Hi, I need you to take on a benchtop protein chromatography system for university and biotech labs. It pumps buffer through a column, puts a protein sample into the stream, watches what comes out and sends it to our fraction collector or to waste. The collector stays a separate box; you do the main cabinet. Users blend two buffers in any ratio from 0 to 100%, with a choice of two bottles for each. We want 120 mL/min at up to 4 MPa without pulses, and readings of pressure, UV at 280 nm and conductivity. The liquids are salty buffers, 1 M sodium hydroxide and 20% ethanol. It works in cold rooms at 4 °C and in labs at 30 °C.

Bench space is tight: 600 mm wide, 550 deep and 700 high at most, not counting bottles and loose tubing. Six 1 L bottles (101 mm across) must stand within that footprint, and one that breaks mustn't wet the electrics. Two people carry it, so 40 kg empty at most. It has to take 10-32 coned fittings for 1/16 inch tube, 5/16-24 flat-bottom ones for 3/16 inch suction tube, Luer syringes, 50 mL tubes and 26 mm columns. At the back we need an IEC C14 inlet (100 to 240 V), a sheet F outlet for the collector, RJ45, six 6-pin IEEE 1394 sockets and two DE-9 sockets. It must pass IEC 61010-1.

We'll build 600 a year and want to stay near €7,000 each. We're a small instrument maker: there's money for about ten moulds and none for press dies. A technician must be able to take any pump or valve out from the front with hand tools.

## Design

**What the numbers ask for**

Any ratio from 0 to 100% means that either buffer may have to supply the whole 120 mL/min. I design the wet path for 5 MPa, since the tubing will use up some of the pressure. Salt and hydroxide rule out bare aluminium and ordinary steel in the stream. The electrics need protection from spills above them and from condensation in a cold room.

**Bottles above, liquid in front, mains behind**

Six bottles beside the cabinet, in two columns, would add 202 mm to its 542 mm and break the 600 mm limit. They stand on top instead, in a sunken tray. Its floor falls 1° to a drain at the back, and a foam strip seals its brim to the cabinet. It holds about 4.5 L to the brim.

All the wet modules sit on the front panel, in seven of nine equal bays above two pumps. The supply and controller stand on a shelf at the back. Sockets could face straight backwards, but then plugs would stick out and drips could run into them. I face them down through the shelf, into a recess 90 mm deep, so that plugs go in upwards. A steel hood covers the mains terminals, because the rear louvres open opposite them.

**Flow without pulses**

A syringe pump is simple, but a 50 mL barrel is empty in 25 s at 120 mL/min. One piston pump with a proportioning valve would save a pump, but the blend would then depend on timing a valve within every filling stroke. I use two pumps, one for each buffer, so the blend is the ratio of two motor speeds.

Each pump has two 10 mm pistons with a 5 mm stroke. That gives 2 × 78.5 × 5 = 785 mm³ a turn, or 153 rpm at 120 mL/min. An 8 mm piston would need 239 rpm. At 5 MPa a piston pushes with 78.5 × 5 = 393 N.

Two pistons on a plain crank would let the flow fall to nothing twice a turn. Cams fix this. Each piston delivers over 210°, at steady speed between two 30° ramps, and one ramps up while the other ramps down. The steady part moves 1.59 mm per radian, so the shaft needs 393 × 1.59 = 0.62 N m, and the motor half of that through a 2:1 belt, before friction and return springs. A NEMA 23 stepper with 1.2 N m holding torque drives it. The price is that the shaft may turn only one way.

A coil spring keeps each roller on its cam. Its rate is 3.6 N/mm and it is pressed 11 to 16 mm, so it pulls the piston back with 40 to 58 N. Full vacuum on the piston would be only 8 N.

**Salt and seals**

Salt that dries on a piston wears its seal. A rubber diaphragm on each push rod therefore pumps rinse liquid through a chamber behind the seal. The pistons are zirconia, the heads titanium and the seals polyethylene with a titanium spring. Pressure on the 16 mm seal bore pushes a head off with 201 × 5 = 1,005 N, which two M4 screws share.

**Switching the stream**

Injecting a sample means changing six connections at once. Solenoid valves would need several bodies and leave pockets of liquid between them. A flat rotor with grooves, pressed on a drilled stator, does it in one turn of 60°. The same principle picks the buffer bottles and sends the outflow to collector or waste.

Disc springs press the injection rotor with 400 N. Its land, less the grooves, is about 45 mm², so it bears with about 9 MPa against 5 MPa of liquid. Friction takes roughly 0.2 × 400 N × 3 mm = 0.24 N m from a 0.8 N m gear motor.

**Mixing and measuring**

A stirred chamber of about 1 mL blends the two streams. Magnets turn the bar through the floor, so no shaft needs a seal. One PEEK cell body serves twice: with a 280 nm lamp and photodiode 2.8 mm apart, and with two titanium electrodes. A transducer reads pressure, and a 0.2 MPa restrictor after the cells keeps bubbles from forming in them.

**A frame under 40 kg, without press dies**

The chassis is folded steel, punched on a turret with standard tools, and powder coated. It takes about 1.2 m² of 2 mm sheet. Going to 3 mm would add 1.2 × 0.001 × 7,850 = 9.4 kg to a 34.5 kg cabinet and break the limit. The rear panel, grille and pump guards are 1.2 mm. Threads are tapped in collars drawn from the sheet, which avoids most loose nuts.

Each module has a faceplate that hooks in above and takes one M3 screw below. The valves and the mixer carry a motor board behind, 52 × 50 mm, which comes out through the 58 × 60 mm bay. A pump hangs on two studs, its tail rests on a runner, and two screws hold it.

**Which parts earn a mould**

There are 14 different PEEK parts, which is more than the whole mould budget. They are turned or milled from stock, with sealing faces finished last. Moulds go to the side cover, two rims, drain spout, two faceplates and the diaphragm. The tray is vacuum formed on one tool.

The cost aim decides where parts repeat. One aluminium housing serves three valves and the mixer, one faceplate serves eight bays, and one cheek fits either side of a pump. The suction distributor sees no pump pressure, so it is PP and not PEEK.

**Bought parts**

I buy motors, fans, the 24 V 200 W supply, bearings, track rollers, check-valve cartridges, pistons, optical sensors, the transducer, the mains switch, fittings and tubing.

**Order of assembly**

1. Feet, left wall, side rim and grille go on the base; then the loaded shelf, mains hood, runners, deck and front panel.
2. The side cover is screwed on from inside while the right side is still open. The right wall and switch close it.
3. Finished pumps and modules go in from the front.
4. The tray slides in from the back, followed by the rear panel with its rim.
5. Tubing comes last, then earth, leak and flow tests.

**Check against the brief**

- Size: met. It is 542 mm wide over the switch key (limit 600), 630 high (700), and 458 deep (550) from hose clips to the furthest fixed fitting.
- Mass: met, at an estimated 34.5 kg against 40.
- Flow: met by displacement, at 153 rpm. Motor torque at speed is to be tested.
- Pressure: to be tested. The 1 mm passages carry 2.5 m/s at full flow, so the loss along the 1/16 inch line must be measured and the whole path proof-tested.
- Pulses: the cams give a constant sum; ripple from valves and compressibility is to be tested.
- Blending, bottle choice and the three readings: met in layout; accuracy is to be tested.
- Bottles: met. Six need 303 × 202 mm on a floor of about 464 × 322.
- Broken bottle: met for a litre that falls into the tray. The tray has about 3 L of room round six bottles. Not met for liquid that goes over the right edge: it can run down to the mains switch, which needs a seal or a hood. Without a hose on the drain the liquid would run down the back, past the louvres and sockets, so we push one of 8 mm bore onto the spout ourselves. Its wall is only 1 mm, to clear the gutter under the spout. It hangs clear of the back and ends 40 mm above the bench, while the sockets are at 236 mm and their plugs reach down to 184 mm.
- Liquids and 4 to 30 °C: materials chosen to suit; seal life and condensation are to be tested. The boards have no coating in the model yet and need one for cold rooms.
- Fittings and sockets: met. Ports are 10-32, 5/16-24 and Luer; 30.5 mm holes take the 50 mL tubes and 25.6 mm clips grip 26 mm columns. The shelf has the C14, sheet F, RJ45, six IEEE 1394 and two DE-9.
- IEC 61010-1: to be tested. The inlet is fused, the switch breaks both poles, and the incoming earth has its own nut on the stud.
- Service from the front: pumps (134 × 120 mm at the guard, in 138 × 121) and modules pass their openings; cable slack is to be tested.
- Tooling: met, with seven moulds of about ten, one forming tool and no press dies.
- Cost: not costed. Parts and labour must be priced at 600 a year against €7,000 before release. The shared housing, faceplate, cheek and cell body, and the PP distributor, serve it.

Three more weak spots stay open. Nothing on the boards protects them if the 24 V leads are swapped; the controller needs reverse-polarity protection. The tray's sump keeps about 8 mL below the drain, so it must be made shallower. The rinse reaches only to within 3 mm of each piston seal, though that is less than a stroke; the rinse housing's wide bore must go closer.

design.py (build123d, millimetres) builds the pieces and their assembly, and ends with product, the parts list, where each made piece names the folder of its shop programs. Its other words: bodies: what moves as one, the first standing still; joins: how the copies of a body hold; joints: a tree, each at 0 in the pose drawn; stops: copies that meet at the end of a range; couples: gears, screws, belts and cables; followers: pushed along until they touch; springs: their two ends; cables: drawn only; order: each copy with the way it comes from, and how far; show: about six seconds of the product at work; bends: pressed aside as the other moves; carries: the load of its use; yearly: how many are made in a year; spec: the ratings, loads, sizes and flows of such a product. Part 1 of 4:

FILE: design.py
"""Benchtop protein chromatography system: cabinet, two twin-piston pumps, three rotary valves, mixer and monitors."""
from functools import cache
from math import asin, cos, radians, sin, sqrt, tan

from build123d import *


# ---- Cabinet. The rear panel's face is y = 0; the wet side faces +y.
GAUGE, SKIN = 2, 1.2  # chassis sheet; rear panel, grille and pump guards
COAT, CEMENT = 0.07, 0.2  # a powder coat; a glue line
LEFT, RIGHT, SILL, TOP = -256.5, 265, 26, 618  # outer faces of the walls
DEPTH, SHOULDER = 372, 577  # wet panel's face and top edge
IN_LEFT, IN_RIGHT, IN_FRONT = LEFT + GAUGE, RIGHT - GAUGE, DEPTH - GAUGE
LIP = 18  # chassis flanges
DRAWN, CLEARANCE, TOOTHED = {3: 1.3, 4: 1.7}, 5, 0.5  # tapped collars' heights; holes for M4; washers that cut the coat and carry the earth
SILL_LEFT, SILL_RIGHT, SILL_BEND, SILL_LIP, POST, POST_TOP = -225, 237, 10, 7, 248, 560  # the walls' flanges
BASE_Z, SHELF_Z, DECK_Z, GRILLE_Y = SILL - GAUGE, 236, 529, 90
BASE_Y = GRILLE_Y + SKIN
FOOT_PAD, FOOT_STUD, RIVET_NUT = (31, 9), 8, (11, 15, 14, 1.2)  # the nut's body and flange
FEET = [(x, y) for y in (104, 350) for x in (-179, 202)]
BASE_SCREWS = [(x, y) for x in (-234, 248) for y in (120, 330)]
WET_SCREWS = [(DEPTH - 11, z) for z in (70, 285, 505)]
APRON_SCREWS = [(x, BASE_Z + 10) for x in (-170, -23, 125)]  # tie the wet panel's foot to the base
DECK_SCREWS = [(y, DECK_Z - 9) for y in (50, 310)]
SHELF_SCREWS = [(y, SHELF_Z + 11) for y in (35, 70)]
WALL_SCREWS = WET_SCREWS + DECK_SCREWS + SHELF_SCREWS
VENT, VENTS = (58, 8), [(44, 135 + 20 * k) for k in range(5)]
CATCH, CATCH_AT = (29, 10.5), (GRILLE_Y + 5.9, 125)  # the lance that locates the grille
RAIL, RAIL_ROUND, RAILS = (300, 5, 6), 2, [(186, 143 + 21 * k) for k in range(3)]  # ribs in the right wall
SWITCH, SWITCH_AT = (13, 19.2), (130, 280)  # far behind the wet modules
SWITCH_DEPTH, POLES, LUGS = 16, (-2.5, 2.5), (-2.5, 2.5)  # live and neutral; the lugs of fixed contact and cradle
ROCK, ROCKER_SKIRT, ROCKER_STOP, TRUNNION, STEM = 11, 12, 4, (2, 11.8), (3.6, 4.4, 7.9)  # the rocker tips each way until its skirt lands
PLUNGER, PLUNGER_BORE, TOGGLE_SPRING = (2.4, 5), 2.5, (0.3, 2.3, 6)  # the shank behind the ball nose; wire, outside, fitted
BLADE, BLADE_TILT, CRADLE, HORN, TERMINAL = (3.6, 11, 0.5), 10, 11, (3, 4.5), (2, 0.8)  # a blade see-saws on its cradle, under the rocker's pivot
PLUNGER_OUT = (CRADLE * cos(radians(BLADE_TILT)) - BLADE[2] - PLUNGER[0] / 2) / cos(radians(ROCK + BLADE_TILT))

PANEL_Z, PANEL_RIGHT, PANEL_STEP, STEP_Z = 232, 264, 250.5, 590
LOUVRE, SLOT = (62, 12, 5), (62, 5)
SLOTS = [(-195 + 82 * c, 498.5 - 26 * r) for r in range(10) for c in range(5 if r < 9 else 2)]
LOUVRES = [(x, z + SLOT[1] / 2 + 1 + LOUVRE[1] / 2) for x, z in SLOTS]  # a web of 1 between slot and hood
WINDOW, WINDOW_AT, EAVE = (42.5, 29), (173, 547.5), (39, 6, 30)
EAVE_AT = (WINDOW_AT[0], WINDOW_AT[1] + (WINDOW[1] + EAVE[1]) / 2 + 1)  # a web of 1 under the eave
TAB, TAB_LENGTH, TAB_Z = 11, 13, 614.5
TOP_TABS, SIDE_TABS = (-209.5, -155, -1, 193.5), (255, 411, 567)
PANEL_SCREWS = [(-199, 521), (186, 521), (-250, 397), (258, 288)]
CLIPS, CLIP_HOLE = [(234, 481), (234, 314)], 4.8
GRILLE_SLOT = (50, 5.5)
GRILLE_SLOTS = [(-190.5 + 56 * c, 55.5 + 10.25 * r) for c in range(8) for r in range(16 if c else 13)]
GRILLE_SCREWS = [(x, z) for z in (34, SHELF_Z - 11) for x in (-196, 185)]
GRILLE_FOOT = (-218, 221)

COVER_X, COVER_WALL, COVER_CURL, COVER_HOOK = -270, 2.5, 32, (-243, 33)
COVER_Y, GROOVE_DEPTH, CHANNEL = (-2, DEPTH + 4), 8.6, (292, 335)
COVER_ROOT = COVER_WALL / 2  # the radius in its inside corners
GROOVES = [115 + 20 * k for k in (*range(9), *range(12, 22))]
COVER_SCREWS = [(y, z) for y in (18, 335) for z in (98, 580)]
RIM_TOP, RIM_WALL, RIM_ROUND, RIM_Y, RIM_SEAM, RIM_END = 630, 2.2, 4.5, (-1, 15), -179.5, 262.5
RIM_SCREW_Y, SIDE_RIM_X = 7, (-271, -241)
SIDE_RIM_SCREWS = [(-249.5, 60), (-249.5, 320)]
TRAY, TRAY_AT, TRAY_WALL, TRAY_DRAFT = (470, 328, 43), ((IN_LEFT + IN_RIGHT) / 2, (SKIN + IN_FRONT) / 2), 2.8, 4
FOAM, FOAM_GAP = 4, 2.9  # the seal round the tray's brim
FLOOR_UP, FALL, SUMP = 7.6, 1, (66, 26)  # the floor stands 1 over the drain's sill and falls to it; only the sump keeps some mL
BEARERS, BEARER_Y, BEARER_T, BEARER_GAP = (-150, 0, 150), (-130, 150), 8, 0.3  # cement fills the gap
BRIM = (IN_RIGHT - IN_LEFT - 2 * FOAM_GAP, IN_FRONT - SKIN - 2 * FOAM_GAP)
DRAIN_X, DRAIN_H, DRAIN_D, SPOUT_H = WINDOW_AT[0], 12.5, 6, 16

BUS_PORTS, D_PORTS, LAN_PORT = [(74 + 12.5 * k, 35) for k in range(6)], [(159, 35), (197, 35)], (189, 66)
BUS_SOCKET, D_SOCKET, LAN_SOCKET = (6.5, 12), (31, 12.5), (16, 16)
D_SHELL, JACK_SCREWS, JACK, JACK_H = (19, 10.5), [(-12.5, 0), (12.5, 0)], (2.85, 0.635), 4.8  # DE-9 shell and its 4-40 UNC screw locks
INLET_AT, INLET_HOLE, OUTLET_AT, OUTLET_HOLE = (-208, 45), (27.5, 31.5), (-175, 45), (24.5, 32.5)
SUPPLY, SUPPLY_AT, EARTH_AT = (199, 50, 99), (-54, 45), (-236, 22)
SADDLES = [(-100, 80), (30, 80)]
HOOD_END, HOOD_Y, HOOD_Z, HOOD_FRONT = -125, (8, 88), 349, 60  # the cover over the mains terminals
HOOD_SCREWS = [(y, HOOD_Z - 8) for y in (33, 63)]
SUPPLY_SCREWS = [(SUPPLY_AT[0] + x, SUPPLY_AT[1]) for x in (-75, 75)]
CONTROLLER, CONTROLLER_AT, STANDOFF, BOARD, BOARD_ROUND, BOARD_HOLE = (196, 76), (148, 46), 14, 1.6, 2, 3.2
CONTROLLER_HOLES = [(x, y) for x in (-92, 0, 92) for y in (-32, 32)]

# ---- Wet side. A module's x points right and its y up as one faces it; its z points out of the panel.
COLUMNS, ROWS = (-212, -40, 130), (275, 368, 461)
BAY, BAY_UP, PLATE, PLATE_H, PLATE_WALL = (58, 60), 3, (70, 80), 5, 2.3
PLATE_HOLE, PLATE_SCREW, MOUNT = 34.5, -33.5, 21.5
BAY_PLAY, HOOKS, HOOK_T, HOOK_Z = 0.3, [8 * k - 20 for k in range(6)], 1.8, (-PLATE_H - GAUGE - 0.5, -10)  # behind the bay's top edge
HOOK_Y = BAY_UP + BAY[1] / 2 - BAY_PLAY
FASCIA, FASCIA_T, FASCIA_GAP = (-46, 46.5), 3, 2.5  # it stands off, so that a holder's head slides behind its rails
FASCIA_SCREWS, FASCIA_OPENING, UNHOOK = [(x, y) for x in (-126, 45, 208) for y in (36, -30)], (PLATE[0] + 1.6, PLATE[1] + 3.6), 2
HOLDER_RAILS, RAIL_ROWS = [(-171, -81), (1, 89), (171, 245)], (16, -6)
KEYHOLE, COLUMN_CLIP, COLUMN_CLIP_X, CLIP_SCREW_X = 7, (25.6, 2.5, 12), -120, -23  # bore, arm and height of a clip for 26 mm columns
CLIP_OUT, CLIP_FOOT, CLIP_MOUTH = 24, 6, 22
PUMP_AT, PUMP_BAY, PUMP_PLATE, PUMP_SCREWS = [(-114, 150), (67, 150)], (138, 121), (156, 148, 3), [(0, 68), (0, -68)]
PUMP_STUDS, RUNNER, RUNNER_Y, RUNNER_SCREWS = [(-60, 68), (60, 68)], 30, (100, 360), (125, 335)  # a pump hangs on two studs, its tail on a runner
HOLDER_AT, HOLDER, TUBE_HOLE, TUBE_OUT, TUBE_PITCH = (211, 190), (108, 52, 20), 30.5, 29, 36  # for 50 mL tubes of rinse, sample and wash
HOLDER_SCREWS, HOLDER_SCREW_Z, HOLDER_T = (-TUBE_PITCH / 2, TUBE_PITCH / 2), 13, 3

HEAD_X, PISTON, THROW = 30, 10, 2.5
DELIVERY, RAMP, CAM_PITCH, CAM_W, CAM_HUB = 210, 30, 27, 10, 22  # degrees of delivery and of overlap; the roller's mean distance from the shaft
BLOCK, GUIDE, GUIDE_FLOOR = (112, 66, 46), 20, 8
GUIDE_PLAY = 0.08  # off the push rod's head; pressing the sleeve in closes its bore, most at the slotted end
SLEEVE, PILOT_D, PILOT_H, PIN_SLOT = 28, 30, 3, (5.1, 10)  # the guide sleeve's collar centres the rinse housing, and that the head
DOWEL, DOWEL_IN, DOWEL_SLIP, CHEEK_DOWELS = (3, 10), 6.5, 3.04, [(42, 18), (-42, -18)]
CHEEK_X, CHEEK_T, CHEEK_END, ROD_NOTCH = 37, 10, -250, (10, 12)  # the notch clears the push rod's fork
CAM_Z, BELT_CENTRES, PULLEYS = -69, 74.4, (37.4, 18.3)  # HTD 3M, 40 and 20 teeth, 240 belt
MOTOR_Z, MOTOR_HOLES, MOTOR_PILOT, MOTOR_FLANGE = CAM_Z - BELT_CENTRES, 47.14, 38.1, 5  # NEMA 23
TENSION, SLOT_Z, WASHER = 6, MOTOR_Z + 2, 0.8  # the motor slides 5 in to pass the belt over the flanges, and 1 out
INDEX, INDEX_GAP, CAM_INDEX_Z = (5, 0.5, 25), 0.5, CAM_Z - 19.5  # M5x0.5 sensor; it sees the cam's nose once a turn
MAIN_BEARING, END_FLOAT = (8, 12.5, 22, 7), 0.1  # bore, inner ring, outside, width
ROLLER, ROLLER_PIN, ROLLER_IN, FORK = (5, 8, 16, 12), 24, 6, (12.1, 15)  # NATR5 track roller in the push rod's fork
CAGE_SCREWS = [(x, y) for x in (-42, 42) for y in (-27, 27)]
HEAD_SCREWS, PUMP_BOARD_Z = [(-18, 0), (18, 0)], -210
SHAFT, SHAFT_HOLE, COLLAR, PULLEY_X, PULLEY_SCREW, FLAT, FLAT_LENGTH = 10, 18, 8, 48, 3, 0.5, 6
CAM_X = HEAD_X - CAM_W / 2 - COLLAR
CAM_FLATS = [(1, SHAFT, CAM_X + COLLAR / 2), (-1, SHAFT, -CAM_X - COLLAR / 2), (1, 8, PULLEY_X + PULLEY_SCREW)]  # side, diameter, place
ROD_FACE, ROD_HEAD = CAM_Z + CAM_PITCH - ROLLER_IN, 21
RETURN_SPRING = (1.6, 17, -GUIDE_FLOOR - ROD_FACE - ROD_HEAD)  # wire, outside, fitted
ROD_LENGTH = PILOT_H - ROD_FACE
RINSE, RINSE_PORT_Z, RINSE_SPOT, RINSE_GROOVE, SQUEEZED = (48, 19), 10, (9, 0.5), (19.5, 2, 1.2), 0.8
ROD_BOSS, PISTON_FLATS = 6.5, (8, 3, 8)  # the piston seats on the boss; across, from and to of its spanner flats
HEAD, HEAD_FLAT, VALVE_Z, VALVE_DEPTH = (44, 26), 17, 16, 8
HEAD_Z = RINSE[1]
SEAL, BACKING, SEAL_END, LIP_PRESS, SEAL_GROOVE = (16, 6.5), 2.5, 6.2, 0.06, (13, 1.5, 2.2)  # the seal's seat, and the nose that backs it; its spring's circle, width and depth
CARTRIDGE, POCKET, PROUD, VALVE_HOLE = (6, 7), 6.1, 0.5, 3.8  # a check valve cartridge is clamped between its holder and the port's floor
BALL, BALL_ROOM, BALL_SEAT, BALL_ROOF = 3.2, 4.4, (1.8, 1.5), 5.3
BANJO, BANJO_OUT, BANJO_BORE, LEAD_IN = (18, 32, 14), 23, 10.1, 1.2  # the purge body, clamped facing out by the outlet valve
BANJO_GROOVES, CROSS_HOLE, CROSS_Z = [(7.7, 10, 12), (7.7, 18, 20)], 1.2, (13.7, 16.3)  # the flow enters the waist low and leaves it high, opposite
PURGE_DEPTH, PURGE_GLAND, PURGE_SEAT, OUTLET_H = 16, (9, 4.5), 2, 30
GLAND_LEAD_IN = (20, 1.5)  # angle and length, ISO 3601-2; its mouth is wider than the O-ring on the purge screw
DISTRIBUTOR, DISTRIBUTOR_Y, DISTRIBUTOR_BORE = (92, 21, 14), -30, -14
SPIGOT_SEAL, SPIGOT_GROOVE, DISTRIBUTOR_SCREW, PILLAR = (8, 11), (5.6, -29.5, -27.5), -6, 7.1  # it slides onto two spigots; a thumb screw holds it to a pillar
GUARD, GUARD_LIP, GUARD_HEX, FAN = (134, 120), 16, 18, (70, 25, 61.5)
GUARD_HOLES = [(17.3 * (c - 1.5), y0 + 20 * r) for c, (y0, n) in enumerate([(-15, 4), (-45, 5), (-35, 5), (-45, 4)]) for r in range(n)]
FAN_SCREWS, GUARD_SCREWS = [(s * FAN[2] / 2, s * FAN[2] / 2) for s in (-1, 1)], [(s * (CHEEK_X + CHEEK_T / 2), 0) for s in (-1, 1)]

# Rotary valves
NOSE, TAIL, VALVE_BORE, VALVE_FLOOR = (50, 16), (34, 26), 23.2, -10.3
STATOR, STATOR_RIM, STATOR_TOP, PORT_R = (52, 21), 13, 33, 21
PORT_H = STATOR_RIM + (STATOR[1] - STATOR_RIM) * (STATOR[0] - 2 * PORT_R) / (STATOR[0] - STATOR_TOP)
STATOR_SCREWS, SCREW_SEAT = [(x, y) for x in (-10.25, 10.25) for y in (-10.25, 10.25)], 18.5
A_CIRCLE, B_CIRCLE, RING, LOOP_CIRCLE = 3.6, 6.8, 9.6, 3  # radii on the sealing face
INLET_PORTS = {"A1": (171, A_CIRCLE), "A2": (108, A_CIRCLE), "B1": (9, B_CIRCLE), "B2": (72, B_CIRCLE), "A out": (252, 0), "B out": (288, RING)}
A_GROOVES, B_GROOVES = (0, 171), (72, 198, 324)  # at 0: A1 + B2, 108: A2 + B2, 171: A1 + B1, 297: A2 + B1, 255: shut
LOOP_PORTS = [(60 * k, LOOP_CIRCLE) for k in range(6)]
OUTLET_PORTS, SPREAD = {"outlet in": (120, 0), "collector": (300, LOOP_CIRCLE), "waste": (0, LOOP_CIRCLE)}, 15  # the groove's end spreads, and opens one outlet before it shuts the other
STATOR_DOWELS = [(-8, 19), (-8, -19)]  # they fit one way only
ROTOR, ROTOR_SLOT, LAND = (23.1, 14), (4.1, 3.3), (3, 9, 0.3)  # 400 N press the loop rotor's land with 9 MPa
DRIP_GROOVE, ROTOR_GROOVE, RELIEF = (20, -5, -2.5), (20.8, -9, -7), (24.2, 5.5)  # a leak drips into the housing's coated relief; an O-ring keeps it from the drive
WIDE_GROOVE, FINE_GROOVE = (1.5, 1.2), (1, 0.9)  # width, depth
WIDE_PASSAGE, FINE_PASSAGE, OUTLET_PASSAGE = 1.8, 1, 1.2
DRIVER, DRIVER_Z, TANG, TANG_OFF, DRIVER_SCREW_Z = 9, (-22.5, 5), (4, 3), 1, -19.5  # the tang is off centre: a rotor seats one way only
VALVE_INDEX, NOTCH, WEEP = (60, -14.5), (1.5, 6), (3, 12.2)  # the sensor finds a notch in the driver; a leak runs out in front
THRUST, GEARBOX_SCREWS, GEARBOX_SEAT = (12, 23, 7.5), [(-8.5, 0), (8.5, 0)], (6, -23)
INLET_DISCS, LOOP_DISCS, STACK = (9.2, 18), (11.2, 22.5), 4.8
MAGNET, MAGNET_SEAT, MAGNET_R, MAGNET_DISC, DISC_BORE = (6, 6), 6.1, 7, (22, 18.5), (DRIVER + 0.1, 8)
MIXER_H, MIXER_BORE, MIXER_FLOOR, MIXER_STEP, MIXER_PORT_Z = 25, 16, 3, 15.5, 6.5
CAP_Z, CAP_GROOVE, FRIT, FUNNEL = (10, 38), (13.6, 11.5, 13.5), (10, 1.5), 8
CELL_H, LIGHT_PATH, PRESSURE_H, PRESSURE_TAP, SENSOR_DEPTH, SENSOR_NOSE = 24, 2, 30, (2, 15.5), 9.5, (4.8, -1.1)
SEAT_WEEP, THERMISTOR, THERMISTOR_HOLE = (2, 8.2), (2, 24), (2.1, 22)  # a leak at a rear seat runs out in front; the thermistor lies in an electrode
MOTOR_BOARD, SPACER, PUMP_SPACER = (52, 50), 100, 8

CUT, POINT = Mode.SUBTRACT, 0.3  # a drill's point is 0.3 of its diameter long
ON_FLOOR = (Align.CENTER, Align.CENTER, Align.MIN)


def drilled(d, depth, top=0):
    """A blind hole down from top, as (diameter, z) steps."""
    return [(d, top), (d, -depth), (0, -depth - POINT * d)]


def tapped(d, pitch, thread, depth, top=0):
    return [(d, top), (d, -thread), *drilled(d - pitch, depth, -thread)]


def dowel_hole(d, depth):
    """Reamed to depth, in a drilled hole that is 1 deeper."""
    return [(d, 0), (d, -depth), *drilled(DOWEL[0] - 0.1, depth + 1, -depth)]


def led_in(d, depth):
    """A bore with a 60 degree lead-in for an O-ring."""
    return [(d + LEAD_IN, 0), (d, -LEAD_IN / 2 / tan(radians(30))), (d, -depth)]


def flat_port(d, core, thread, depth):
    return [(d, 2), (d, -thread), (core, -thread), (core, -depth)]


# 10-32 UNF coned port for 1/16 inch tube; 5/16-24 flat-bottom ports
FINE, CONE, PILOT = (4.83, 0.794, 4.05, 5, 6.2), 9.5, (1.65, 12)  # diameter, pitch, core, thread, core depth
WIDE, PURGE = (7.94, 1.058, 6.9, 7.4, 9), (7.94, 1.058, 6.9, 14.2, PURGE_DEPTH)
CHECK, SENSOR = (10, 1, 9, 6.4, VALVE_DEPTH), (12, 1, 11, 7.9, SENSOR_DEPTH)  # M10x1, M12x1
WIDE_PORT, PURGE_PORT, CHECK_PORT, SENSOR_PORT = (flat_port(d, *rest) for d, _, *rest in (WIDE, PURGE, CHECK, SENSOR))
FINE_PORT = [*flat_port(FINE[0], *FINE[2:]), (PILOT[0], -CONE), (PILOT[0], -PILOT[1])]
SENSOR_SEAT = [*SENSOR_PORT, (8.4, -SENSOR_DEPTH), (8.4, -SENSOR_DEPTH - 1.2)]
DOWEL_PRESS, DOWEL_SOCKET = dowel_hole(DOWEL[0], DOWEL_IN), dowel_hole(DOWEL_SLIP, DOWEL[1] - DOWEL_IN + 0.5)

# Turned outlines and bores, as (diameter, z)
JOURNAL, BEARING_SEAT = 8.006, 22.01  # k5 and H7: the standing outer rings slide in
CAMSHAFT = [(7, -44), (JOURNAL, -43.5), (JOURNAL, -CHEEK_X), (9.97, -CHEEK_X), (9.97, CHEEK_X), (JOURNAL, CHEEK_X), (JOURNAL, 45), (7.97, 45.5), (7.97, 63.5), (7, 64)]
SLEEVE_BODY = [(SLEEVE - 0.6, -BLOCK[2]), (SLEEVE + 0.05, 1 - BLOCK[2]), (SLEEVE + 0.05, 0), (PILOT_D - 0.04, 0), (PILOT_D - 0.04, PILOT_H)]
SLEEVE_BORE = [(GUIDE, -BLOCK[2]), (GUIDE, -GUIDE_FLOOR), (PISTON, -GUIDE_FLOOR), (PISTON, 0), (23, 0), (23, PILOT_H)]
PUSH_ROD = [(GUIDE - 1, 0), (GUIDE - GUIDE_PLAY, 0.5), (GUIDE - GUIDE_PLAY, ROD_HEAD), (PISTON + 1, ROD_HEAD), (PISTON - 0.05, ROD_HEAD + 0.5), (PISTON - 0.05, ROD_LENGTH - 0.3), (9.4, ROD_LENGTH),
            (ROD_BOSS, ROD_LENGTH), (ROD_BOSS, ROD_LENGTH + SQUEEZED)]
RINSE_BODY = [(RINSE[0], 0), RINSE, (SEAL[0] - 0.04, RINSE[1]), (SEAL[0] - 0.04, RINSE[1] + BACKING)]
RINSE_BORE = [(PILOT_D, 0), (PILOT_D, PILOT_H + SQUEEZED), (24, PILOT_H + SQUEEZED), (24, 11.5), (PISTON + 0.3, 18.5), (PISTON + 0.3, RINSE[1] + BACKING)]  # the rinse ends 3 short of the seal, less than a stroke
SEAL_BODY = [(SEAL[0] - 0.06, BACKING), (SEAL[0] - 0.06, 4.5), (SEAL[0] + LIP_PRESS, SEAL_END)]
SEAL_BORE = [(PISTON + 0.1, BACKING), (PISTON + 0.1, 4.5), (PISTON - LIP_PRESS, SEAL_END)]
HEAD_BODY = [(HEAD[0], 0), (HEAD[0], HEAD[1] - 0.5), (HEAD[0] - 1, HEAD[1])]
HEAD_BORE = [(SEAL[0] + 0.6, 0), (SEAL[0], 0.6), SEAL, (11.5, SEAL[1]), (11.5, 21)]
SPIGOT = [(7.1, -31.5), (7.9, -30.8), (7.9, -19.5)]
INLET_VALVE = [(15, -19.5), (15, -9.5), (8.4, -9.5), (8.4, -7.5), (10, -7.5), (10, -3.2), (8.6, -2.5), (8.6, -PROUD)]
OUTLET_VALVE = [(8.6, PROUD), (8.6, 2.5), (10, 3.2), (10, 12.8), (9, 12.8), (9, 17.2), (10, 17.2), (10, VALVE_DEPTH + BANJO[2]), (20, VALVE_DEPTH + BANJO[2]), (20, OUTLET_H - 1), (16.5, OUTLET_H)]
PURGE_SCREW = [(0.8, 0), (5, 2.1), (5, 4.2), (6.8, 4.2), (PURGE[0], 4.8), (PURGE[0], 12.1), (6.6, 12.1), (6.6, 14.2), (8.9, 14.2), (8.9, 17.5), (12, 17.5), (12, 26), (11, 26.5)]
LUER = [(4.29, 26.5), (3.81, 18.5), (2, 18.5), (2, 2.6), (0, 2)]  # female Luer, 6% taper
HOUSING = [(TAIL[0], -TAIL[1]), (TAIL[0], 0), (NOSE[0], 0), NOSE]
HOUSING_BORE = [(9.5, -TAIL[1]), (9.5, VALVE_FLOOR), (VALVE_BORE, VALVE_FLOOR), (VALVE_BORE, NOSE[1] - RELIEF[1] - 1), (RELIEF[0], NOSE[1] - RELIEF[1]), (RELIEF[0], NOSE[1])]
STATOR_BODY = [(STATOR[0], 0), (STATOR[0], STATOR_RIM), (STATOR_TOP, STATOR[1])]
CAP_THREAD = (20, 1.5, 18, MIXER_H)
MIXER_ROOM = [(MIXER_BORE, MIXER_FLOOR), (MIXER_BORE, MIXER_STEP - 1.2), (16.8, MIXER_STEP), (18.5, MIXER_STEP), (18.5, 18), (20, 18), (20, MIXER_H)]
CAP = [(15.9, CAP_Z[0]), (15.9, MIXER_STEP), (18, MIXER_STEP), (18, 17.6), (20, 18.6), (20, MIXER_H), (17.8, MIXER_H), (17.8, 27.5), (26, 27.5), (26, CAP_Z[1] - 0.5), (25, CAP_Z[1])]
ELECTRODE = [SENSOR_NOSE, (SENSOR_NOSE[0], 0), (10.6, 0), (10.6, 1.8), (12, 2.5), (12, 10), (10.5, 10), (10.5, 12), (16, 12), (16, 18), (4, 18), (4, 23.7), (3.4, 24)]  # its pin takes a 4 mm socket


# ---- Features that many pieces share
def turned(steps, mode=Mode.ADD):
    """Revolves (diameter, z) steps about z at each current location."""
    points = [(0, 0, steps[0][1]), *[(d / 2, 0, z) for d, z in steps if d], (0, 0, steps[-1][1])]
    add(Solid.revolve(Face(Wire.make_polygon(points)), 360, Axis.Z), mode=mode)


def barrel(d, z0, z1, mode=Mode.ADD):
    turned([(d, z0), (d, z1)], mode)


def slab(size, z0, z1, r=0, mode=Mode.ADD, taper=0):
    """A rectangle with corners r, from z0 to z1, at each current location."""
    with BuildSketch(Plane.XY.offset(z0), mode=Mode.PRIVATE) as outline:
        RectangleRounded(*size, r) if r else Rectangle(*size)
    add(extrude(outline.sketch, z1 - z0, taper=taper, mode=Mode.PRIVATE) if not taper else Solid.extrude_taper(outline.face().moved(Pos(0, 0, z0)), (0, 0, z1 - z0), taper), mode=mode)


def facing(at, way):
    return Plane(at, z_dir=way).location


def holes(d, places, way=(0, 0, 1), depth=GAUGE):
    """Plain holes from each place along way."""
    with Locations([facing(at, way) for at in places]):
        barrel(d, 0, depth, CUT)


def collars(d, places, way=(0, 0, 1)):
    """Threads in collars that are drawn out of the sheet, from each place along way."""
    with Locations([facing(at, way) for at in places]):
        barrel(d + GAUGE, GAUGE, GAUGE + DRAWN[d])
        barrel(d, 0, GAUGE + DRAWN[d], CUT)


def flange(side, at, span, height, way=1, t=GAUGE, r=None, relief=None, lip=0):
    """Bends a flange up (way 1) or down (-1) from a sheet on z = 0; its outer face lies at x or y = at, with a relief at each end of span."""
    r, relief, middle, width = r or t, relief or t, sum(span) / 2, span[1] - span[0]
    out = Vector(side[1] == "x", side[1] == "y") * (1 if side[0] == "+" else -1)
    origin = Vector(at, middle) if side[1] == "x" else Vector(middle, at)
    plane = Plane(origin + (0, 0, 0 if way > 0 else t), x_dir=out, z_dir=out.cross(Vector(0, 0, way)))
    with Locations(plane * Pos(-r - t, 0)):
        Box(30, t, width, align=(Align.MIN, Align.MIN, Align.CENTER), mode=CUT)
        with Locations([(-t / 2, 0, s * (width + relief) / 2) for s in (-1, 1)]):
            Box(30, t, relief, align=(Align.MIN, Align.MIN, Align.CENTER), mode=CUT)
    with BuildSketch(plane) as section:
        with Locations((-r - t, r + t)):
            Circle(r + t)
            Circle(r, mode=CUT)
            Rectangle(r + t, r + t, align=(Align.MIN, Align.MAX), mode=Mode.INTERSECT)
        with Locations((0, r + t)):
            Rectangle(t, height - r - t, align=(Align.MAX, Align.MIN))
        if lip:  # turned back over the sheet
            between(-lip, 0, height - t, height)
            fillet(corners(section, (0, height)), 1.5 * t)
            fillet(corners(section, (-t, height - t)), 0.5 * t)
    extrude(section.sketch, width / 2, both=True)


def lance(w, length, rise, t):
    """A tab cut on three sides and turned up about its root at -y."""
    slab((w, length), 0, t, mode=CUT)
    with Locations(Pos(0, -length / 2, t / 2) * Rot(rise, 0, 0)):
        Box(w, length, t, align=(Align.CENTER, Align.MIN, Align.CENTER))
        Cylinder(t / 2, w, rotation=(0, 90, 0))


def between(x0, x1, y0, y1):
    with Locations((x0, y0)):
        Rectangle(x1 - x0, y1 - y0, align=Align.MIN)


def corners(sketch, *points):
    return [sketch.vertices().sort_by_distance((*p, 0))[0] for p in points]


def screw_boss(height):
    """A moulded boss for a 2.9 self-tapping screw, standing on z = 0."""
    turned([(6, 0), (6.5, height)])
    turned([(2.4, 0), (2.2, 9.5)], CUT)


def stator_port(angle, aim):
    """The mouth of a port in the stator's cone, whose passage meets the sealing face at radius aim."""
    return Rot(0, 0, angle) * facing((PORT_R, 0, PORT_H), (PORT_R - aim, 0, PORT_H))


def radial(angle, r, z):
    return Rot(0, 0, angle) * facing((r, 0, z), (1, 0, 0))


def back(x=0, y=0, z=0):
    return Pos(x, y, z) * Rot(180, 0, 0)


# ---- Cabinet sheet. Each lies on its own z = 0; where it stands upright in the cabinet, its y is the height.
@cache
def louvre_hood():
    length, w, h = LOUVRE
    with BuildPart() as hood:
        with BuildSketch(Plane.YZ):
            Polygon((-w / 2, 0), (w / 2, 0), (-w / 2, h), align=None)
        extrude(amount=length / 2, both=True)
        with BuildSketch(Plane.XZ):
            Trapezoid(length, h, 45, align=(Align.CENTER, Align.MIN))
        extrude(amount=w, both=True, mode=Mode.INTERSECT)
    return hood.part


def make_rear_panel():
    with BuildPart() as panel:
        with BuildSketch() as outline:
            Polygon((LEFT, PANEL_Z + 6), (LEFT + 3, PANEL_Z + 6), (LEFT + 3, PANEL_Z), (243, PANEL_Z), (243, PANEL_Z + 6), (PANEL_RIGHT, PANEL_Z + 6),
                    (PANEL_RIGHT, STEP_Z - 0.3), (PANEL_STEP, STEP_Z - 0.3), (PANEL_STEP, TOP), (LEFT, TOP), align=None)
            fillet(corners(outline, (PANEL_RIGHT, STEP_Z)), 12)
            fillet(corners(outline, (PANEL_STEP, TOP)), 7)
            with Locations(WINDOW_AT):
                Rectangle(*WINDOW, mode=CUT)
            with Locations(PANEL_SCREWS):
                Circle(CLEARANCE / 2, mode=CUT)
            with Locations(CLIPS):
                Circle(CLIP_HOLE / 2, mode=CUT)
        extrude(amount=SKIN)
        flange("-y", PANEL_Z, (LEFT + 3, 243), 12, -1, SKIN)
        for x in TOP_TABS:
            flange("+y", TAB_Z, (x - TAB / 2, x + TAB / 2), TAB_LENGTH, -1, SKIN)
        for z in SIDE_TABS:
            flange("-x", LEFT, (z - TAB / 2, z + TAB / 2), TAB_LENGTH, -1, SKIN)
        holes(3.4, [(x, TAB_Z, SKIN - RIM_SCREW_Y) for x in TOP_TABS[1:]], (0, -1, 0), SKIN)
        with Locations(Pos(*EAVE_AT) * Rot(0, 0, 180)):
            lance(*EAVE, SKIN)
        with Locations([(x, z, SKIN) for x, z in LOUVRES]):
            add(louvre_hood())
        with Locations(LOUVRES):
            add(louvre_hood(), mode=CUT)
        with Locations(SLOTS):
            slab(SLOT, 0, SKIN, 1.5, CUT)
    return panel.part


def make_grille():
    (x0, x1), left, right, foot = GRILLE_FOOT, IN_LEFT + 1.5, IN_RIGHT - 2, BASE_Z
    with BuildPart() as grille:
        with BuildSketch():
            Polygon((x0, foot), (x1, foot), (x1, 40), (right, 40), (right, SHELF_Z - 2), (left, SHELF_Z - 2), (left, 55), (left + 20, 35), (x0, 35), align=None)
            with Locations((left, CATCH_AT[1])):
                RectangleRounded(18, CATCH[0] + 3, 3, mode=CUT)
            with Locations((right, RAILS[1][1])):
                RectangleRounded(24, 74, 3, mode=CUT)
            with Locations(GRILLE_SLOTS):
                SlotOverall(*GRILLE_SLOT, mode=CUT)
            with Locations(GRILLE_SCREWS):
                SlotOverall(10, CLEARANCE, rotation=90, mode=CUT)
        extrude(amount=SKIN)
    return grille.part


def make_left_wall():
    lug = PANEL_SCREWS[2][1]
    with BuildPart() as wall:
        with BuildSketch():
            between(SKIN, IN_FRONT, SILL, TOP)
            with Locations([(SKIN, z) for z in SIDE_TABS]):
                Rectangle(2 * TAB_LENGTH, TAB + 4, mode=CUT)
            with Locations(VENTS):
                SlotOverall(*VENT, mode=CUT)
            with Locations(WALL_SCREWS + HOOD_SCREWS):
                Circle(CLEARANCE / 2, mode=CUT)
            with Locations(COVER_SCREWS):
                Circle(3.4 / 2, mode=CUT)
        extrude(amount=GAUGE)
        flange("-y", SILL, (SKIN, IN_FRONT), SILL_LEFT - LEFT, r=SILL_BEND, lip=SILL_LIP)
        flange("+y", TOP, (SKIN, IN_FRONT), 16)
        flange("-x", SKIN, (lug - 18, lug + 6.5), 14)
        with Locations(Pos(*CATCH_AT) * Rot(0, 0, -90)):
            lance(*CATCH, 90, GAUGE)
        holes(4, [(SKIN, lug, PANEL_SCREWS[2][0] - LEFT)], (1, 0, 0))
        collars(4, [(y, SILL, x - LEFT) for x, y in BASE_SCREWS[:2]], (0, 1, 0))
        holes(3.4, [(y, TOP, x - LEFT) for x, y in SIDE_RIM_SCREWS], (0, -1, 0))
    return wall.part


def make_right_wall():
    length, w, h = RAIL
    with BuildPart() as wall:
        with BuildSketch():
            between(SKIN, IN_FRONT, SILL, SHOULDER)
            with Locations(WALL_SCREWS):
                Circle(CLEARANCE / 2, mode=CUT)
            with Locations(SWITCH_AT):
                Rectangle(*SWITCH, mode=CUT)
        extrude(amount=GAUGE)
        flange("-y", SILL, (SKIN + 5, IN_FRONT), RIGHT - SILL_RIGHT, -1, relief=5, lip=SILL_LIP)
        flange("-x", SKIN, (SILL + 5, POST_TOP), RIGHT - POST, -1, relief=5)
        for z, mode in ((0, Mode.ADD), (GAUGE, CUT)):
            with Locations([back(*at, z) for at in RAILS]):
                slab((length + 2 * h, w + 2 * h), 0, h, RAIL_ROUND + h, mode, taper=45)
        holes(4, [(SKIN, PANEL_SCREWS[3][1], PANEL_SCREWS[3][0] - IN_RIGHT)], (1, 0, 0))
        collars(4, [(y, SILL, x - IN_RIGHT) for x, y in BASE_SCREWS[2:]], (0, 1, 0))
    return wall.part


RUNNER_FIXINGS = [(x, y) for x, _ in PUMP_AT for y in RUNNER_SCREWS]


def make_base():
    with BuildPart() as base:
        with BuildSketch():
            between(-241, 258, BASE_Y, IN_FRONT)
            for places, d in ((BASE_SCREWS + RUNNER_FIXINGS, CLEARANCE), (FEET, RIVET_NUT[0])):
                with Locations(places):
                    Circle(d / 2, mode=CUT)
        extrude(amount=GAUGE)
        flange("-y", BASE_Y, GRILLE_FOOT, LIP)
        flange("+y", IN_FRONT, GRILLE_FOOT, LIP)
        collars(4, [(x, BASE_Y, z - BASE_Z) for x, z in GRILLE_SCREWS[:2]], (0, 1, 0))
        collars(4, [(x, IN_FRONT, z - BASE_Z) for x, z in APRON_SCREWS], (0, -1, 0))
    return base.part


def make_pump_runner():
    """A channel on the base; the pump's guard slides in on it and rests there."""
    top = PUMP_AT[0][1] - GUARD[1] / 2
    with BuildPart() as runner:
        with BuildSketch():
            between(*RUNNER_Y, SILL, top)
        extrude(amount=GAUGE)
        flange("-y", SILL, RUNNER_Y, RUNNER)
        flange("+y", top, RUNNER_Y, RUNNER)
        collars(4, [(y, SILL, RUNNER / 2) for y in RUNNER_SCREWS], (0, 1, 0))
    return runner.part


BAYS = [(x, z) for z in ROWS for x in COLUMNS]
WET_M3 = [(x, z + PLATE_SCREW) for x, z in BAYS]
FASCIA_AT = [(x, row + z) for row in ROWS for x, z in FASCIA_SCREWS]
PUMP_FIXINGS = [(x, z + dz) for x, z in PUMP_AT for _, dz in PUMP_SCREWS]
STUD_FIXINGS = [(x + dx, z + dz) for x, z in PUMP_AT for dx, dz in PUMP_STUDS]
HOLDER_FIXINGS = [(HOLDER_AT[0] + x, HOLDER_AT[1] + HOLDER_SCREW_Z) for x in HOLDER_SCREWS]


def make_wet_panel():
    with BuildPart() as panel:
        with BuildSketch():
            between(IN_LEFT, IN_RIGHT, 40, SHOULDER)
            between(*GRILLE_FOOT, SILL, 40)
            with Locations([(x, z + BAY_UP) for x, z in BAYS]):
                RectangleRounded(*BAY, 5, mode=CUT)
            with Locations(PUMP_AT):
                RectangleRounded(*PUMP_BAY, 3, mode=CUT)
            for places, d in ((APRON_SCREWS, CLEARANCE), (STUD_FIXINGS, 4)):
                with Locations(places):
                    Circle(d / 2, mode=CUT)
        extrude(amount=GAUGE)
        collars(3, WET_M3)
        collars(4, FASCIA_AT + PUMP_FIXINGS + HOLDER_FIXINGS)
        for side, x, way in (("-x", IN_LEFT, 1), ("+x", IN_RIGHT, -1)):
            flange(side, x, (50, DECK_Z - 4), LIP)
            collars(4, [(x, z, DEPTH - y) for y, z in WET_SCREWS], (way, 0, 0))
    return panel.part


def make_deck():
    with BuildPart() as deck:
        with BuildSketch():
            between(IN_LEFT, IN_RIGHT, SKIN, IN_FRONT)
        extrude(amount=GAUGE)
        for side, y in (("-y", SKIN), ("+y", IN_FRONT)):
            flange(side, y, (IN_LEFT + 20, IN_RIGHT - 20), LIP, -1, relief=20)
        for side, x, way in (("-x", IN_LEFT, 1), ("+x", IN_RIGHT, -1)):
            flange(side, x, (SKIN + 20, IN_FRONT - 20), LIP, -1, relief=20)
            collars(4, [(x, y, z - DECK_Z) for y, z in DECK_SCREWS], (way, 0, 0))
        collars(4, [(x, SKIN, z - DECK_Z) for x, z in PANEL_SCREWS[:2]], (0, 1, 0))
    return deck.part


STANDOFFS = [(CONTROLLER_AT[0] + x, CONTROLLER_AT[1] + y) for x, y in CONTROLLER_HOLES]


def make_shelf():
    y0, y1 = 3.5, BASE_Y + GAUGE
    with BuildPart() as shelf:
        with BuildSketch():
            between(IN_LEFT, IN_RIGHT, y0, y1)
            for places, (w, h) in ((BUS_PORTS, BUS_SOCKET), (D_PORTS, D_SHELL), (D_PORTS, (2 * JACK_SCREWS[1][0] + 2.2, 2.2)), ([LAN_PORT], LAN_SOCKET)):
                with Locations(places):
                    Rectangle(w + 1, h + 1, mode=CUT)
            for at, size in ((INLET_AT, INLET_HOLE), (OUTLET_AT, OUTLET_HOLE)):  # IEC 60320 snap-in C14 and sheet F
                with Locations(at):
                    Rectangle(*size, mode=CUT)
            for places, d in ((STANDOFFS, 4.2), (SUPPLY_SCREWS, 4.5), ([EARTH_AT], 4), (SADDLES, CLIP_HOLE)):
                with Locations(places):
                    Circle(d / 2, mode=CUT)
        extrude(amount=GAUGE)
        flange("-y", y0, (IN_LEFT + 20, IN_RIGHT - 20), 12, relief=20)
        flange("+y", y1, (IN_LEFT + 20, IN_RIGHT - 20), LIP + GAUGE, -1, relief=20)
        for side, x, way in (("-x", IN_LEFT, 1), ("+x", IN_RIGHT, -1)):
            flange(side, x, (y0 + 12, y1 - 12), LIP, relief=12)
            collars(4, [(x, y, z - SHELF_Z) for y, z in SHELF_SCREWS], (way, 0, 0))
        collars(4, [(x, BASE_Y, z - SHELF_Z) for x, z in GRILLE_SCREWS[2:]], (0, 1, 0))
    return shelf.part


def make_mains_cover():
    """A hood on the shelf that keeps drips, and what is poked through the louvres, off the mains terminals."""
    y0, y1 = HOOD_Y
    with BuildPart() as hood:
        with BuildSketch():
            between(IN_LEFT, HOOD_END, y0, y1)
        extrude(amount=GAUGE)
        for side, y, depth in (("-y", y0, HOOD_Z - SHELF_Z), ("+y", y1, HOOD_FRONT)):
            flange(side, y, (IN_LEFT + 6, HOOD_END), depth, -1, relief=6)
        flange("-x", IN_LEFT, (y0 + 6, y1 - 6), LIP, -1, relief=6)
        collars(4, [(IN_LEFT, y, z - HOOD_Z) for y, z in HOOD_SCREWS], (1, 0, 0))
    return hood.part


def make_fascia():
    with BuildPart() as fascia:
        with BuildSketch():
            between(LEFT + 0.5, RIGHT, *FASCIA)
            with Locations([(x, -UNHOOK / 2) for x in COLUMNS]):
                RectangleRounded(*FASCIA_OPENING, 10.8, mode=CUT)
            for x0, x1 in HOLDER_RAILS:
                with Locations([((x0 + x1) / 2, z) for z in RAIL_ROWS]):
                    SlotCenterToCenter(x1 - x0, 4, mode=CUT)
                with Locations([(x0 + 1, z) for z in RAIL_ROWS]):
                    Circle(KEYHOLE / 2, mode=CUT)
            with Locations(FASCIA_SCREWS):
                Circle(4.5 / 2, mode=CUT)
        extrude(amount=FASCIA_T)
    return fascia.part


def make_column_clip():
    """A column snaps in between its arms; a screw whose head slides behind a rail clamps its foot."""
    (bore, arm, h), mouth = COLUMN_CLIP, CLIP_MOUTH / 2
    throat = CLIP_OUT + sqrt((bore / 2) ** 2 - mouth ** 2)
    with BuildPart() as clip:
        with BuildSketch():
            between(CLIP_SCREW_X - 7, 8, 0, CLIP_FOOT)
            between(-4, 4, 0, CLIP_OUT)
            with Locations((0, CLIP_OUT)):
                Circle(bore / 2 + arm)
                Circle(bore / 2, mode=CUT)
            Polygon((0, CLIP_OUT), (mouth, throat), (mouth + 6, throat + 10), (-mouth - 6, throat + 10), (-mouth, throat), align=None, mode=CUT)
        extrude(amount=h)
        holes(3.4, [(CLIP_SCREW_X, 0, h / 2)], (0, 1, 0), CLIP_FOOT)
    return clip.part


def make_tube_holder():
    w, reach, h = HOLDER
    with BuildPart() as holder:
        with BuildSketch() as outline:
            between(-w / 2, w / 2, 0, reach)
            fillet(outline.vertices().group_by(Axis.Y)[-1], 15)
            with Locations((0, TUBE_OUT)), GridLocations(TUBE_PITCH, 0, 3, 1):
                Circle(TUBE_HOLE / 2, mode=CUT)
        extrude(amount=HOLDER_T)
        flange("-y", 0, (-w / 2, w / 2), h, t=HOLDER_T, r=1.5 * HOLDER_T)
        holes(4.5, [(x, 0, HOLDER_SCREW_Z) for x in HOLDER_SCREWS], (0, 1, 0), HOLDER_T)
    return holder.part


# ---- Cabinet mouldings
@cache
def cover_body(inset):
    """The side cover's outer shape, or with its wall as inset the room inside it."""
    x, far, (y0, y1) = COVER_X + inset, COVER_X + COVER_CURL, COVER_Y
    floor, lean = COVER_X + GROOVE_DEPTH, COVER_CURL * tan(radians(1))
    with BuildPart() as body:
        with BuildSketch(Plane.XZ) as section:
            Polygon((x, 21 + inset), (far + 1, 21 + inset), (far + 1, TOP + 0.1 - inset), (x, TOP + 0.1 - lean - inset), align=None)
            fillet(corners(section, (x, 21)), COVER_CURL - inset)
            for low, high, slope in [(z - 2, z + 2.5, 4.5) for z in GROOVES] + [(CHANNEL[0] + 2, CHANNEL[1] - 2, 3)]:
                with BuildSketch(mode=Mode.PRIVATE) as groove:
                    Polygon((COVER_X - 1, low - slope), (floor, low), (floor, high), (COVER_X - 1, high + 1), align=None)
                    fillet(groove.vertices().group_by(Axis.X)[-1], 2)
                    if inset:
                        offset(amount=inset)
                add(groove.sketch, mode=CUT)
            fillet([v for v in section.vertices().group_by(Axis.X)[0] if GROOVES[0] - 10 < v.Y < GROOVES[-1] + 10], 1.5)
        extrude(amount=2 * DEPTH, both=True)
        with BuildSketch() as plan:
            Polygon((x - 0.01, y0 + inset + lean), (far, y0 + inset), (far, y1 - inset), (x - 0.01, y1 - inset - lean), align=None)
        extrude(amount=RIM_TOP, mode=Mode.INTERSECT)
        if inset:
            fillet([e for wall in body.faces().filter_by(lambda f: abs(f.normal_at().Y) > 0.9 or f.center().Z > TOP - 2 * inset) for e in wall.edges() if e.center().X < far - 1], COVER_ROOT)
    return body.part


def cover_parting():
    """The room on the cabinet's side of the cover's open edge."""
    hook_x, hook_z = COVER_HOOK
    with BuildPart() as room:
        with BuildSketch(Plane.XZ) as side:
            Polygon((LEFT, 700), (LEFT, hook_z + 10), (hook_x, hook_z), (hook_x, -60), (0, -60), (0, 700), align=None)
            fillet(corners(side, (LEFT, hook_z + 10)), 14)
        extrude(amount=2 * DEPTH, both=True)
    return room.part


def make_side_cover():
    with BuildPart() as cover:
        add(cover_body(0))
        add(cover_body(COVER_WALL), mode=CUT)
        add(cover_parting(), mode=CUT)
        with Locations([facing((LEFT, y, z), (-1, 0, 0)) for y, z in COVER_SCREWS]):  # bosses
            screw_boss(LEFT - COVER_X - COVER_WALL + 0.5)
    return cover.part


def rim_lugs(tabs):
    """The lugs that fill the notches of the rear panel's tabs."""
    with Locations([back(x, 0.4, TOP + 2) for x in tabs]):
        slab((TAB, 1.5), 0, TOP + 2 - TAB_Z, taper=1)

@cache
def rear_rim_body(inset):
    x0, x1, top, (y0, y1) = RIM_SEAM + 0.3 + inset, RIM_END - inset, RIM_TOP - inset, RIM_Y
    below, above = ((TOP - STEP_Z) * tan(radians(1)), (top - TOP) * tan(radians(1)))
    with BuildPart() as body:
        with BuildSketch(Plane.XZ) as side:
            Polygon((x0 - below, STEP_Z), (x1, STEP_Z), (x1 - below - above, top), (x0 + above, top), align=None)
            fillet(corners(side, (x1, top)), 18 - inset)
        extrude(amount=20, both=True)
        with BuildSketch(Plane.YZ):
            Polygon((y0 + inset - below, STEP_Z), (y1 - inset + below, STEP_Z), (y1 - inset - above, top), (y0 + inset + above, top), align=None)
        extrude(amount=300, both=True, mode=Mode.INTERSECT)
        fillet([e for e in body.edges() if e.bounding_box().size.Y < 1 and e.center().Z > STEP_Z + 1 and e.center().X > x0 + 1], RIM_ROUND - inset)
    return body.part


def rear_rim_parting():
    """The room under the rear rim's open edge."""
    with BuildPart() as room:
        with BuildSketch(Plane.XZ) as side:
            Polygon((-300, TOP), (-300, 500), (400, 500), (400, STEP_Z), (PANEL_STEP + 1.6, STEP_Z), (PANEL_STEP + 0.1, TOP), align=None)
            fillet(corners(side, (PANEL_STEP, TOP)), 7)
        extrude(amount=100, both=True)
    return room.part


def make_rear_rim():
    with BuildPart() as rim:
        add(rear_rim_body(0))
        add(rear_rim_body(RIM_WALL), mode=CUT)
        add(rear_rim_parting(), mode=CUT)
        rim_lugs(TOP_TABS[1:])
        with Locations([(x, RIM_SCREW_Y, TAB_Z) for x in TOP_TABS[1:]]):
            screw_boss(RIM_TOP - TAB_Z - 1)
    return rim.part


@cache
def side_rim_body(inset):
    (x0, x1), (y0, y1), seam, front_end = SIDE_RIM_X, RIM_Y, RIM_SEAM - 0.3, COVER_Y[1]
    with BuildPart() as body:
        with BuildSketch(Plane.XY.offset(TOP)) as plan:
            Polygon((x0, y0), (seam, y0), (seam, y1), (x1, y1), (x1, front_end), (x0, front_end), align=None)
            fillet(corners(plan, (x0, y0), (x0, front_end), (x1, front_end), (x1, y1)), 6)
            if inset:
                offset(amount=-inset)
        extrude(amount=RIM_TOP - TOP - inset, taper=1)
        fillet([e for e in body.edges().group_by(Axis.Z)[-1] if e.center().X < seam - inset - 1], RIM_ROUND - inset)
    return body.part


def make_side_rim():
    with BuildPart() as rim:
        add(side_rim_body(0))
        add(side_rim_body(RIM_WALL), mode=CUT)
        rim_lugs(TOP_TABS[:1])
        with Locations([(x, y, TOP) for x, y in SIDE_RIM_SCREWS]):
            screw_boss(RIM_TOP - TOP - 1)
    return rim.part


def tray_floor(y):
    """The height of the floor's underside."""
    return FLOOR_UP + (y + TRAY[1] / 2) * tan(radians(FALL))


def tray_body(inset):
    """The tray's outer shape on a plate, or with its wall as inset the room inside it."""
    (w, d, h), brim = TRAY, TRAY[2] - TRAY_WALL + inset
    with BuildPart() as sump:
        with Locations((DRAIN_X - TRAY_AT[0], (SUMP[1] - d) / 2)):
            slab([side - 2 * inset for side in SUMP], inset, h / 2, 10 - inset, taper=-TRAY_DRAFT)
        fillet(sump.edges().group_by(Axis.Z)[0], 6 - inset)
    with BuildPart() as body:
        slab((w - 2 * inset, d - 2 * inset), inset, brim, 20 - inset, taper=-TRAY_DRAFT)
        split(bisect_by=Plane(Pos(0, 0, tray_floor(0) + inset) * Rot(FALL, 0, 0)))
        fillet(body.faces().sort_by(Axis.Z)[0].edges(), 6 - inset)
        slab((w + 60, d + 60), brim, h + 20)
        fillet(body.faces().filter_by(Plane.XY).sort_by(Axis.Z)[0].inner_wires()[0].edges(), 2 + inset)
        add(sump.part)
    return body.part


DRAIN = Plane((DRAIN_X - TRAY_AT[0], -TRAY[1] / 2 - DRAIN_H * tan(radians(TRAY_DRAFT)), DRAIN_H), x_dir=(1, 0, 0), z_dir=(0, -1, -tan(radians(TRAY_DRAFT)))).location


def make_tray():
    with BuildPart() as tray:
        add(tray_body(0))
        add(tray_body(TRAY_WALL), mode=CUT)
        slab(BRIM, 0, TRAY[2], mode=Mode.INTERSECT)
        with Locations(DRAIN):
            barrel(DRAIN_D, -5, 1, CUT)
    return tray.part


def make_tray_bearer():
    """A wedge that is cemented under the tray's floor and stands on the deck."""
    y0, y1 = BEARER_Y
    with BuildPart() as bearer:
        with BuildSketch():
            Polygon((y0, 0), (y1, 0), (y1, tray_floor(y1) - BEARER_GAP), (y0, tray_floor(y0) - BEARER_GAP), align=None)
        extrude(amount=BEARER_T)
    return bearer.part


def make_drain_spout():
    """A hose spigot over a drip gutter, on a plate that is bonded to the tray."""
    with BuildPart() as spout:
        with BuildSketch():
            between(-WINDOW[0] / 2, WINDOW[0] / 2, -8.5, 2)
            Circle(8)
        extrude(amount=2, taper=1)
        turned([(9.5, 2), (8.8, SPOUT_H)])
        with BuildSketch(Plane.XY.offset(2)) as gutter:
            Polygon((-11.5, 1.5), (-11.5, -8), (11.5, -8), (11.5, 1.5), (9.5, 1.5), (9.5, -6), (-9.5, -6), (-9.5, 1.5), align=None)
            fillet(corners(gutter, (-11.5, -8), (11.5, -8)), 3.5)
            fillet(corners(gutter, (-9.5, -6), (9.5, -6)), 1.5)
        extrude(amount=22, taper=1)
        turned([(DRAIN_D, 0), (DRAIN_D - 0.4, SPOUT_H)], CUT)
    return spout.part


def plate_body():
    with BuildPart() as body:
        slab(PLATE, -PLATE_H, 0.4, 10, taper=1)
        chamfer(body.edges().group_by(Axis.Z)[-1], 2)
        with Locations(back(z=0.4)):
            slab((PLATE[0] - 7, PLATE[1] - 7), 0, 0.4, 6.5, CUT)
    return body.part


def plate_hook():
    y, (lip, end) = HOOK_Y, HOOK_Z
    with BuildPart() as hook:
        with BuildSketch(Plane.YZ):
            Polygon((y - 4.5, -PLATE_WALL), (y - 4.2, end), (y + 1, end), (y + 2, end + 1), (y + 2, lip), (y, lip), (y, -PLATE_H), (y + 6, -PLATE_H), (y + 6, -PLATE_WALL), align=None)
        extrude(amount=HOOK_T, both=True)
        with Locations(back(z=-PLATE_WALL)):
            slab((HOOK_T, 2 * PLATE[1]), 0, -end, mode=Mode.INTERSECT, taper=1)
    return hook.part


def faceplate():
    """A faceplate whose collar sits in a bay of the wet panel; it hooks in at the top and is screwed below."""
    with BuildPart() as plate:
        add(plate_body())
        slab((PLATE[0] - 4, PLATE[1] - 4), -PLATE_H, -PLATE_WALL, 8, CUT, taper=8)
        with Locations(back(0, BAY_UP, -PLATE_WALL)):
            slab([side - 2 * BAY_PLAY for side in BAY], 0, 5, 5, taper=1)
            slab([side - 2 * BAY_PLAY - 3 for side in BAY], 0, 5, 3.5, CUT, taper=-1)
        with Locations([(x, 0) for x in HOOKS]):
            add(plate_hook())
        with Locations((0, PLATE_SCREW)):
            turned([(6, -PLATE_H), (6.2, -PLATE_WALL)])
            barrel(3.4, -PLATE_H, 1, CUT)
    return plate.part


def make_blank_plate():
    with BuildPart() as plate:
        add(faceplate())
        with Locations((0, PLATE_SCREW + 14)):
            slab((30, 2), 0, 10, 0.8, taper=1)  # a fin to pull it by
    return plate.part


MOUNTS = [(-MOUNT, 0), (MOUNT, 0)]


def make_module_plate():
    with BuildPart() as plate:
        add(faceplate())
        barrel(PLATE_HOLE, -PLATE_WALL, 1, CUT)
        holes(3.4, [(*at, -PLATE_WALL) for at in MOUNTS], depth=PLATE_WALL)
    return plate.part


# ---- Pump
HEAD_AXES = [(HEAD_X, 0), (-HEAD_X, 0)]
HEAD_FIXINGS = [(x + dx, 0) for x, _ in HEAD_AXES for dx, _ in HEAD_SCREWS]
PILLAR_AT = (0, DISTRIBUTOR_Y + DISTRIBUTOR_SCREW)


def make_pump_plate():
    with BuildPart() as plate:
        with BuildSketch():
            RectangleRounded(*PUMP_PLATE[:2], 10)
            for places, d in ((HEAD_AXES, RINSE[0] + 0.8), (PUMP_SCREWS + PUMP_STUDS, 4.5), (CAGE_SCREWS, 5.5), ([PILLAR_AT], PILLAR)):
                with Locations(places):
                    Circle(d / 2, mode=CUT)
        extrude(amount=PUMP_PLATE[2])
    return plate.part


DRAIN_Z, SLEEVE_VENT = -GUIDE_FLOOR - 3, (0, -8.5)  # the room behind a diaphragm breathes and drains through these
BLOCK_DRAINS = [(x, -BLOCK[1] / 2, DRAIN_Z) for x, _ in HEAD_AXES]
BLOCK_THREAD = tapped(4, 0.7, 11, 13)


def make_guide_block():
    with BuildPart() as block:
        slab(BLOCK[:2], -BLOCK[2], 0)
        holes(SLEEVE, HEAD_AXES, (0, 0, -1), BLOCK[2])
        with Locations(HEAD_FIXINGS):
            turned(BLOCK_THREAD, CUT)
        with Locations([back(*at, -BLOCK[2]) for at in CHEEK_DOWELS]):
            turned(DOWEL_PRESS, CUT)
        holes(5.5, CAGE_SCREWS, (0, 0, -1), BLOCK[2])
        holes(4, BLOCK_DRAINS, (0, 1, 0), BLOCK[1] / 2)
    return block.part


def make_guide_sleeve():
    """Both bearings of a push rod, packed with grease; the roller's pin runs in its slot and keeps the rod from turning. A bar lines up the two sleeves' slots as they are pressed in."""
    with BuildPart() as sleeve:
        turned(SLEEVE_BODY)
        turned(SLEEVE_BORE, CUT)
        slab((PILOT_D, PIN_SLOT[0]), -BLOCK[2], PIN_SLOT[1] - BLOCK[2], mode=CUT)
        holes(2.5, [SLEEVE_VENT], (0, 0, -1), GUIDE_FLOOR)
        holes(3, [(0, 0, DRAIN_Z)], (0, -1, 0), SLEEVE)
    return sleeve.part
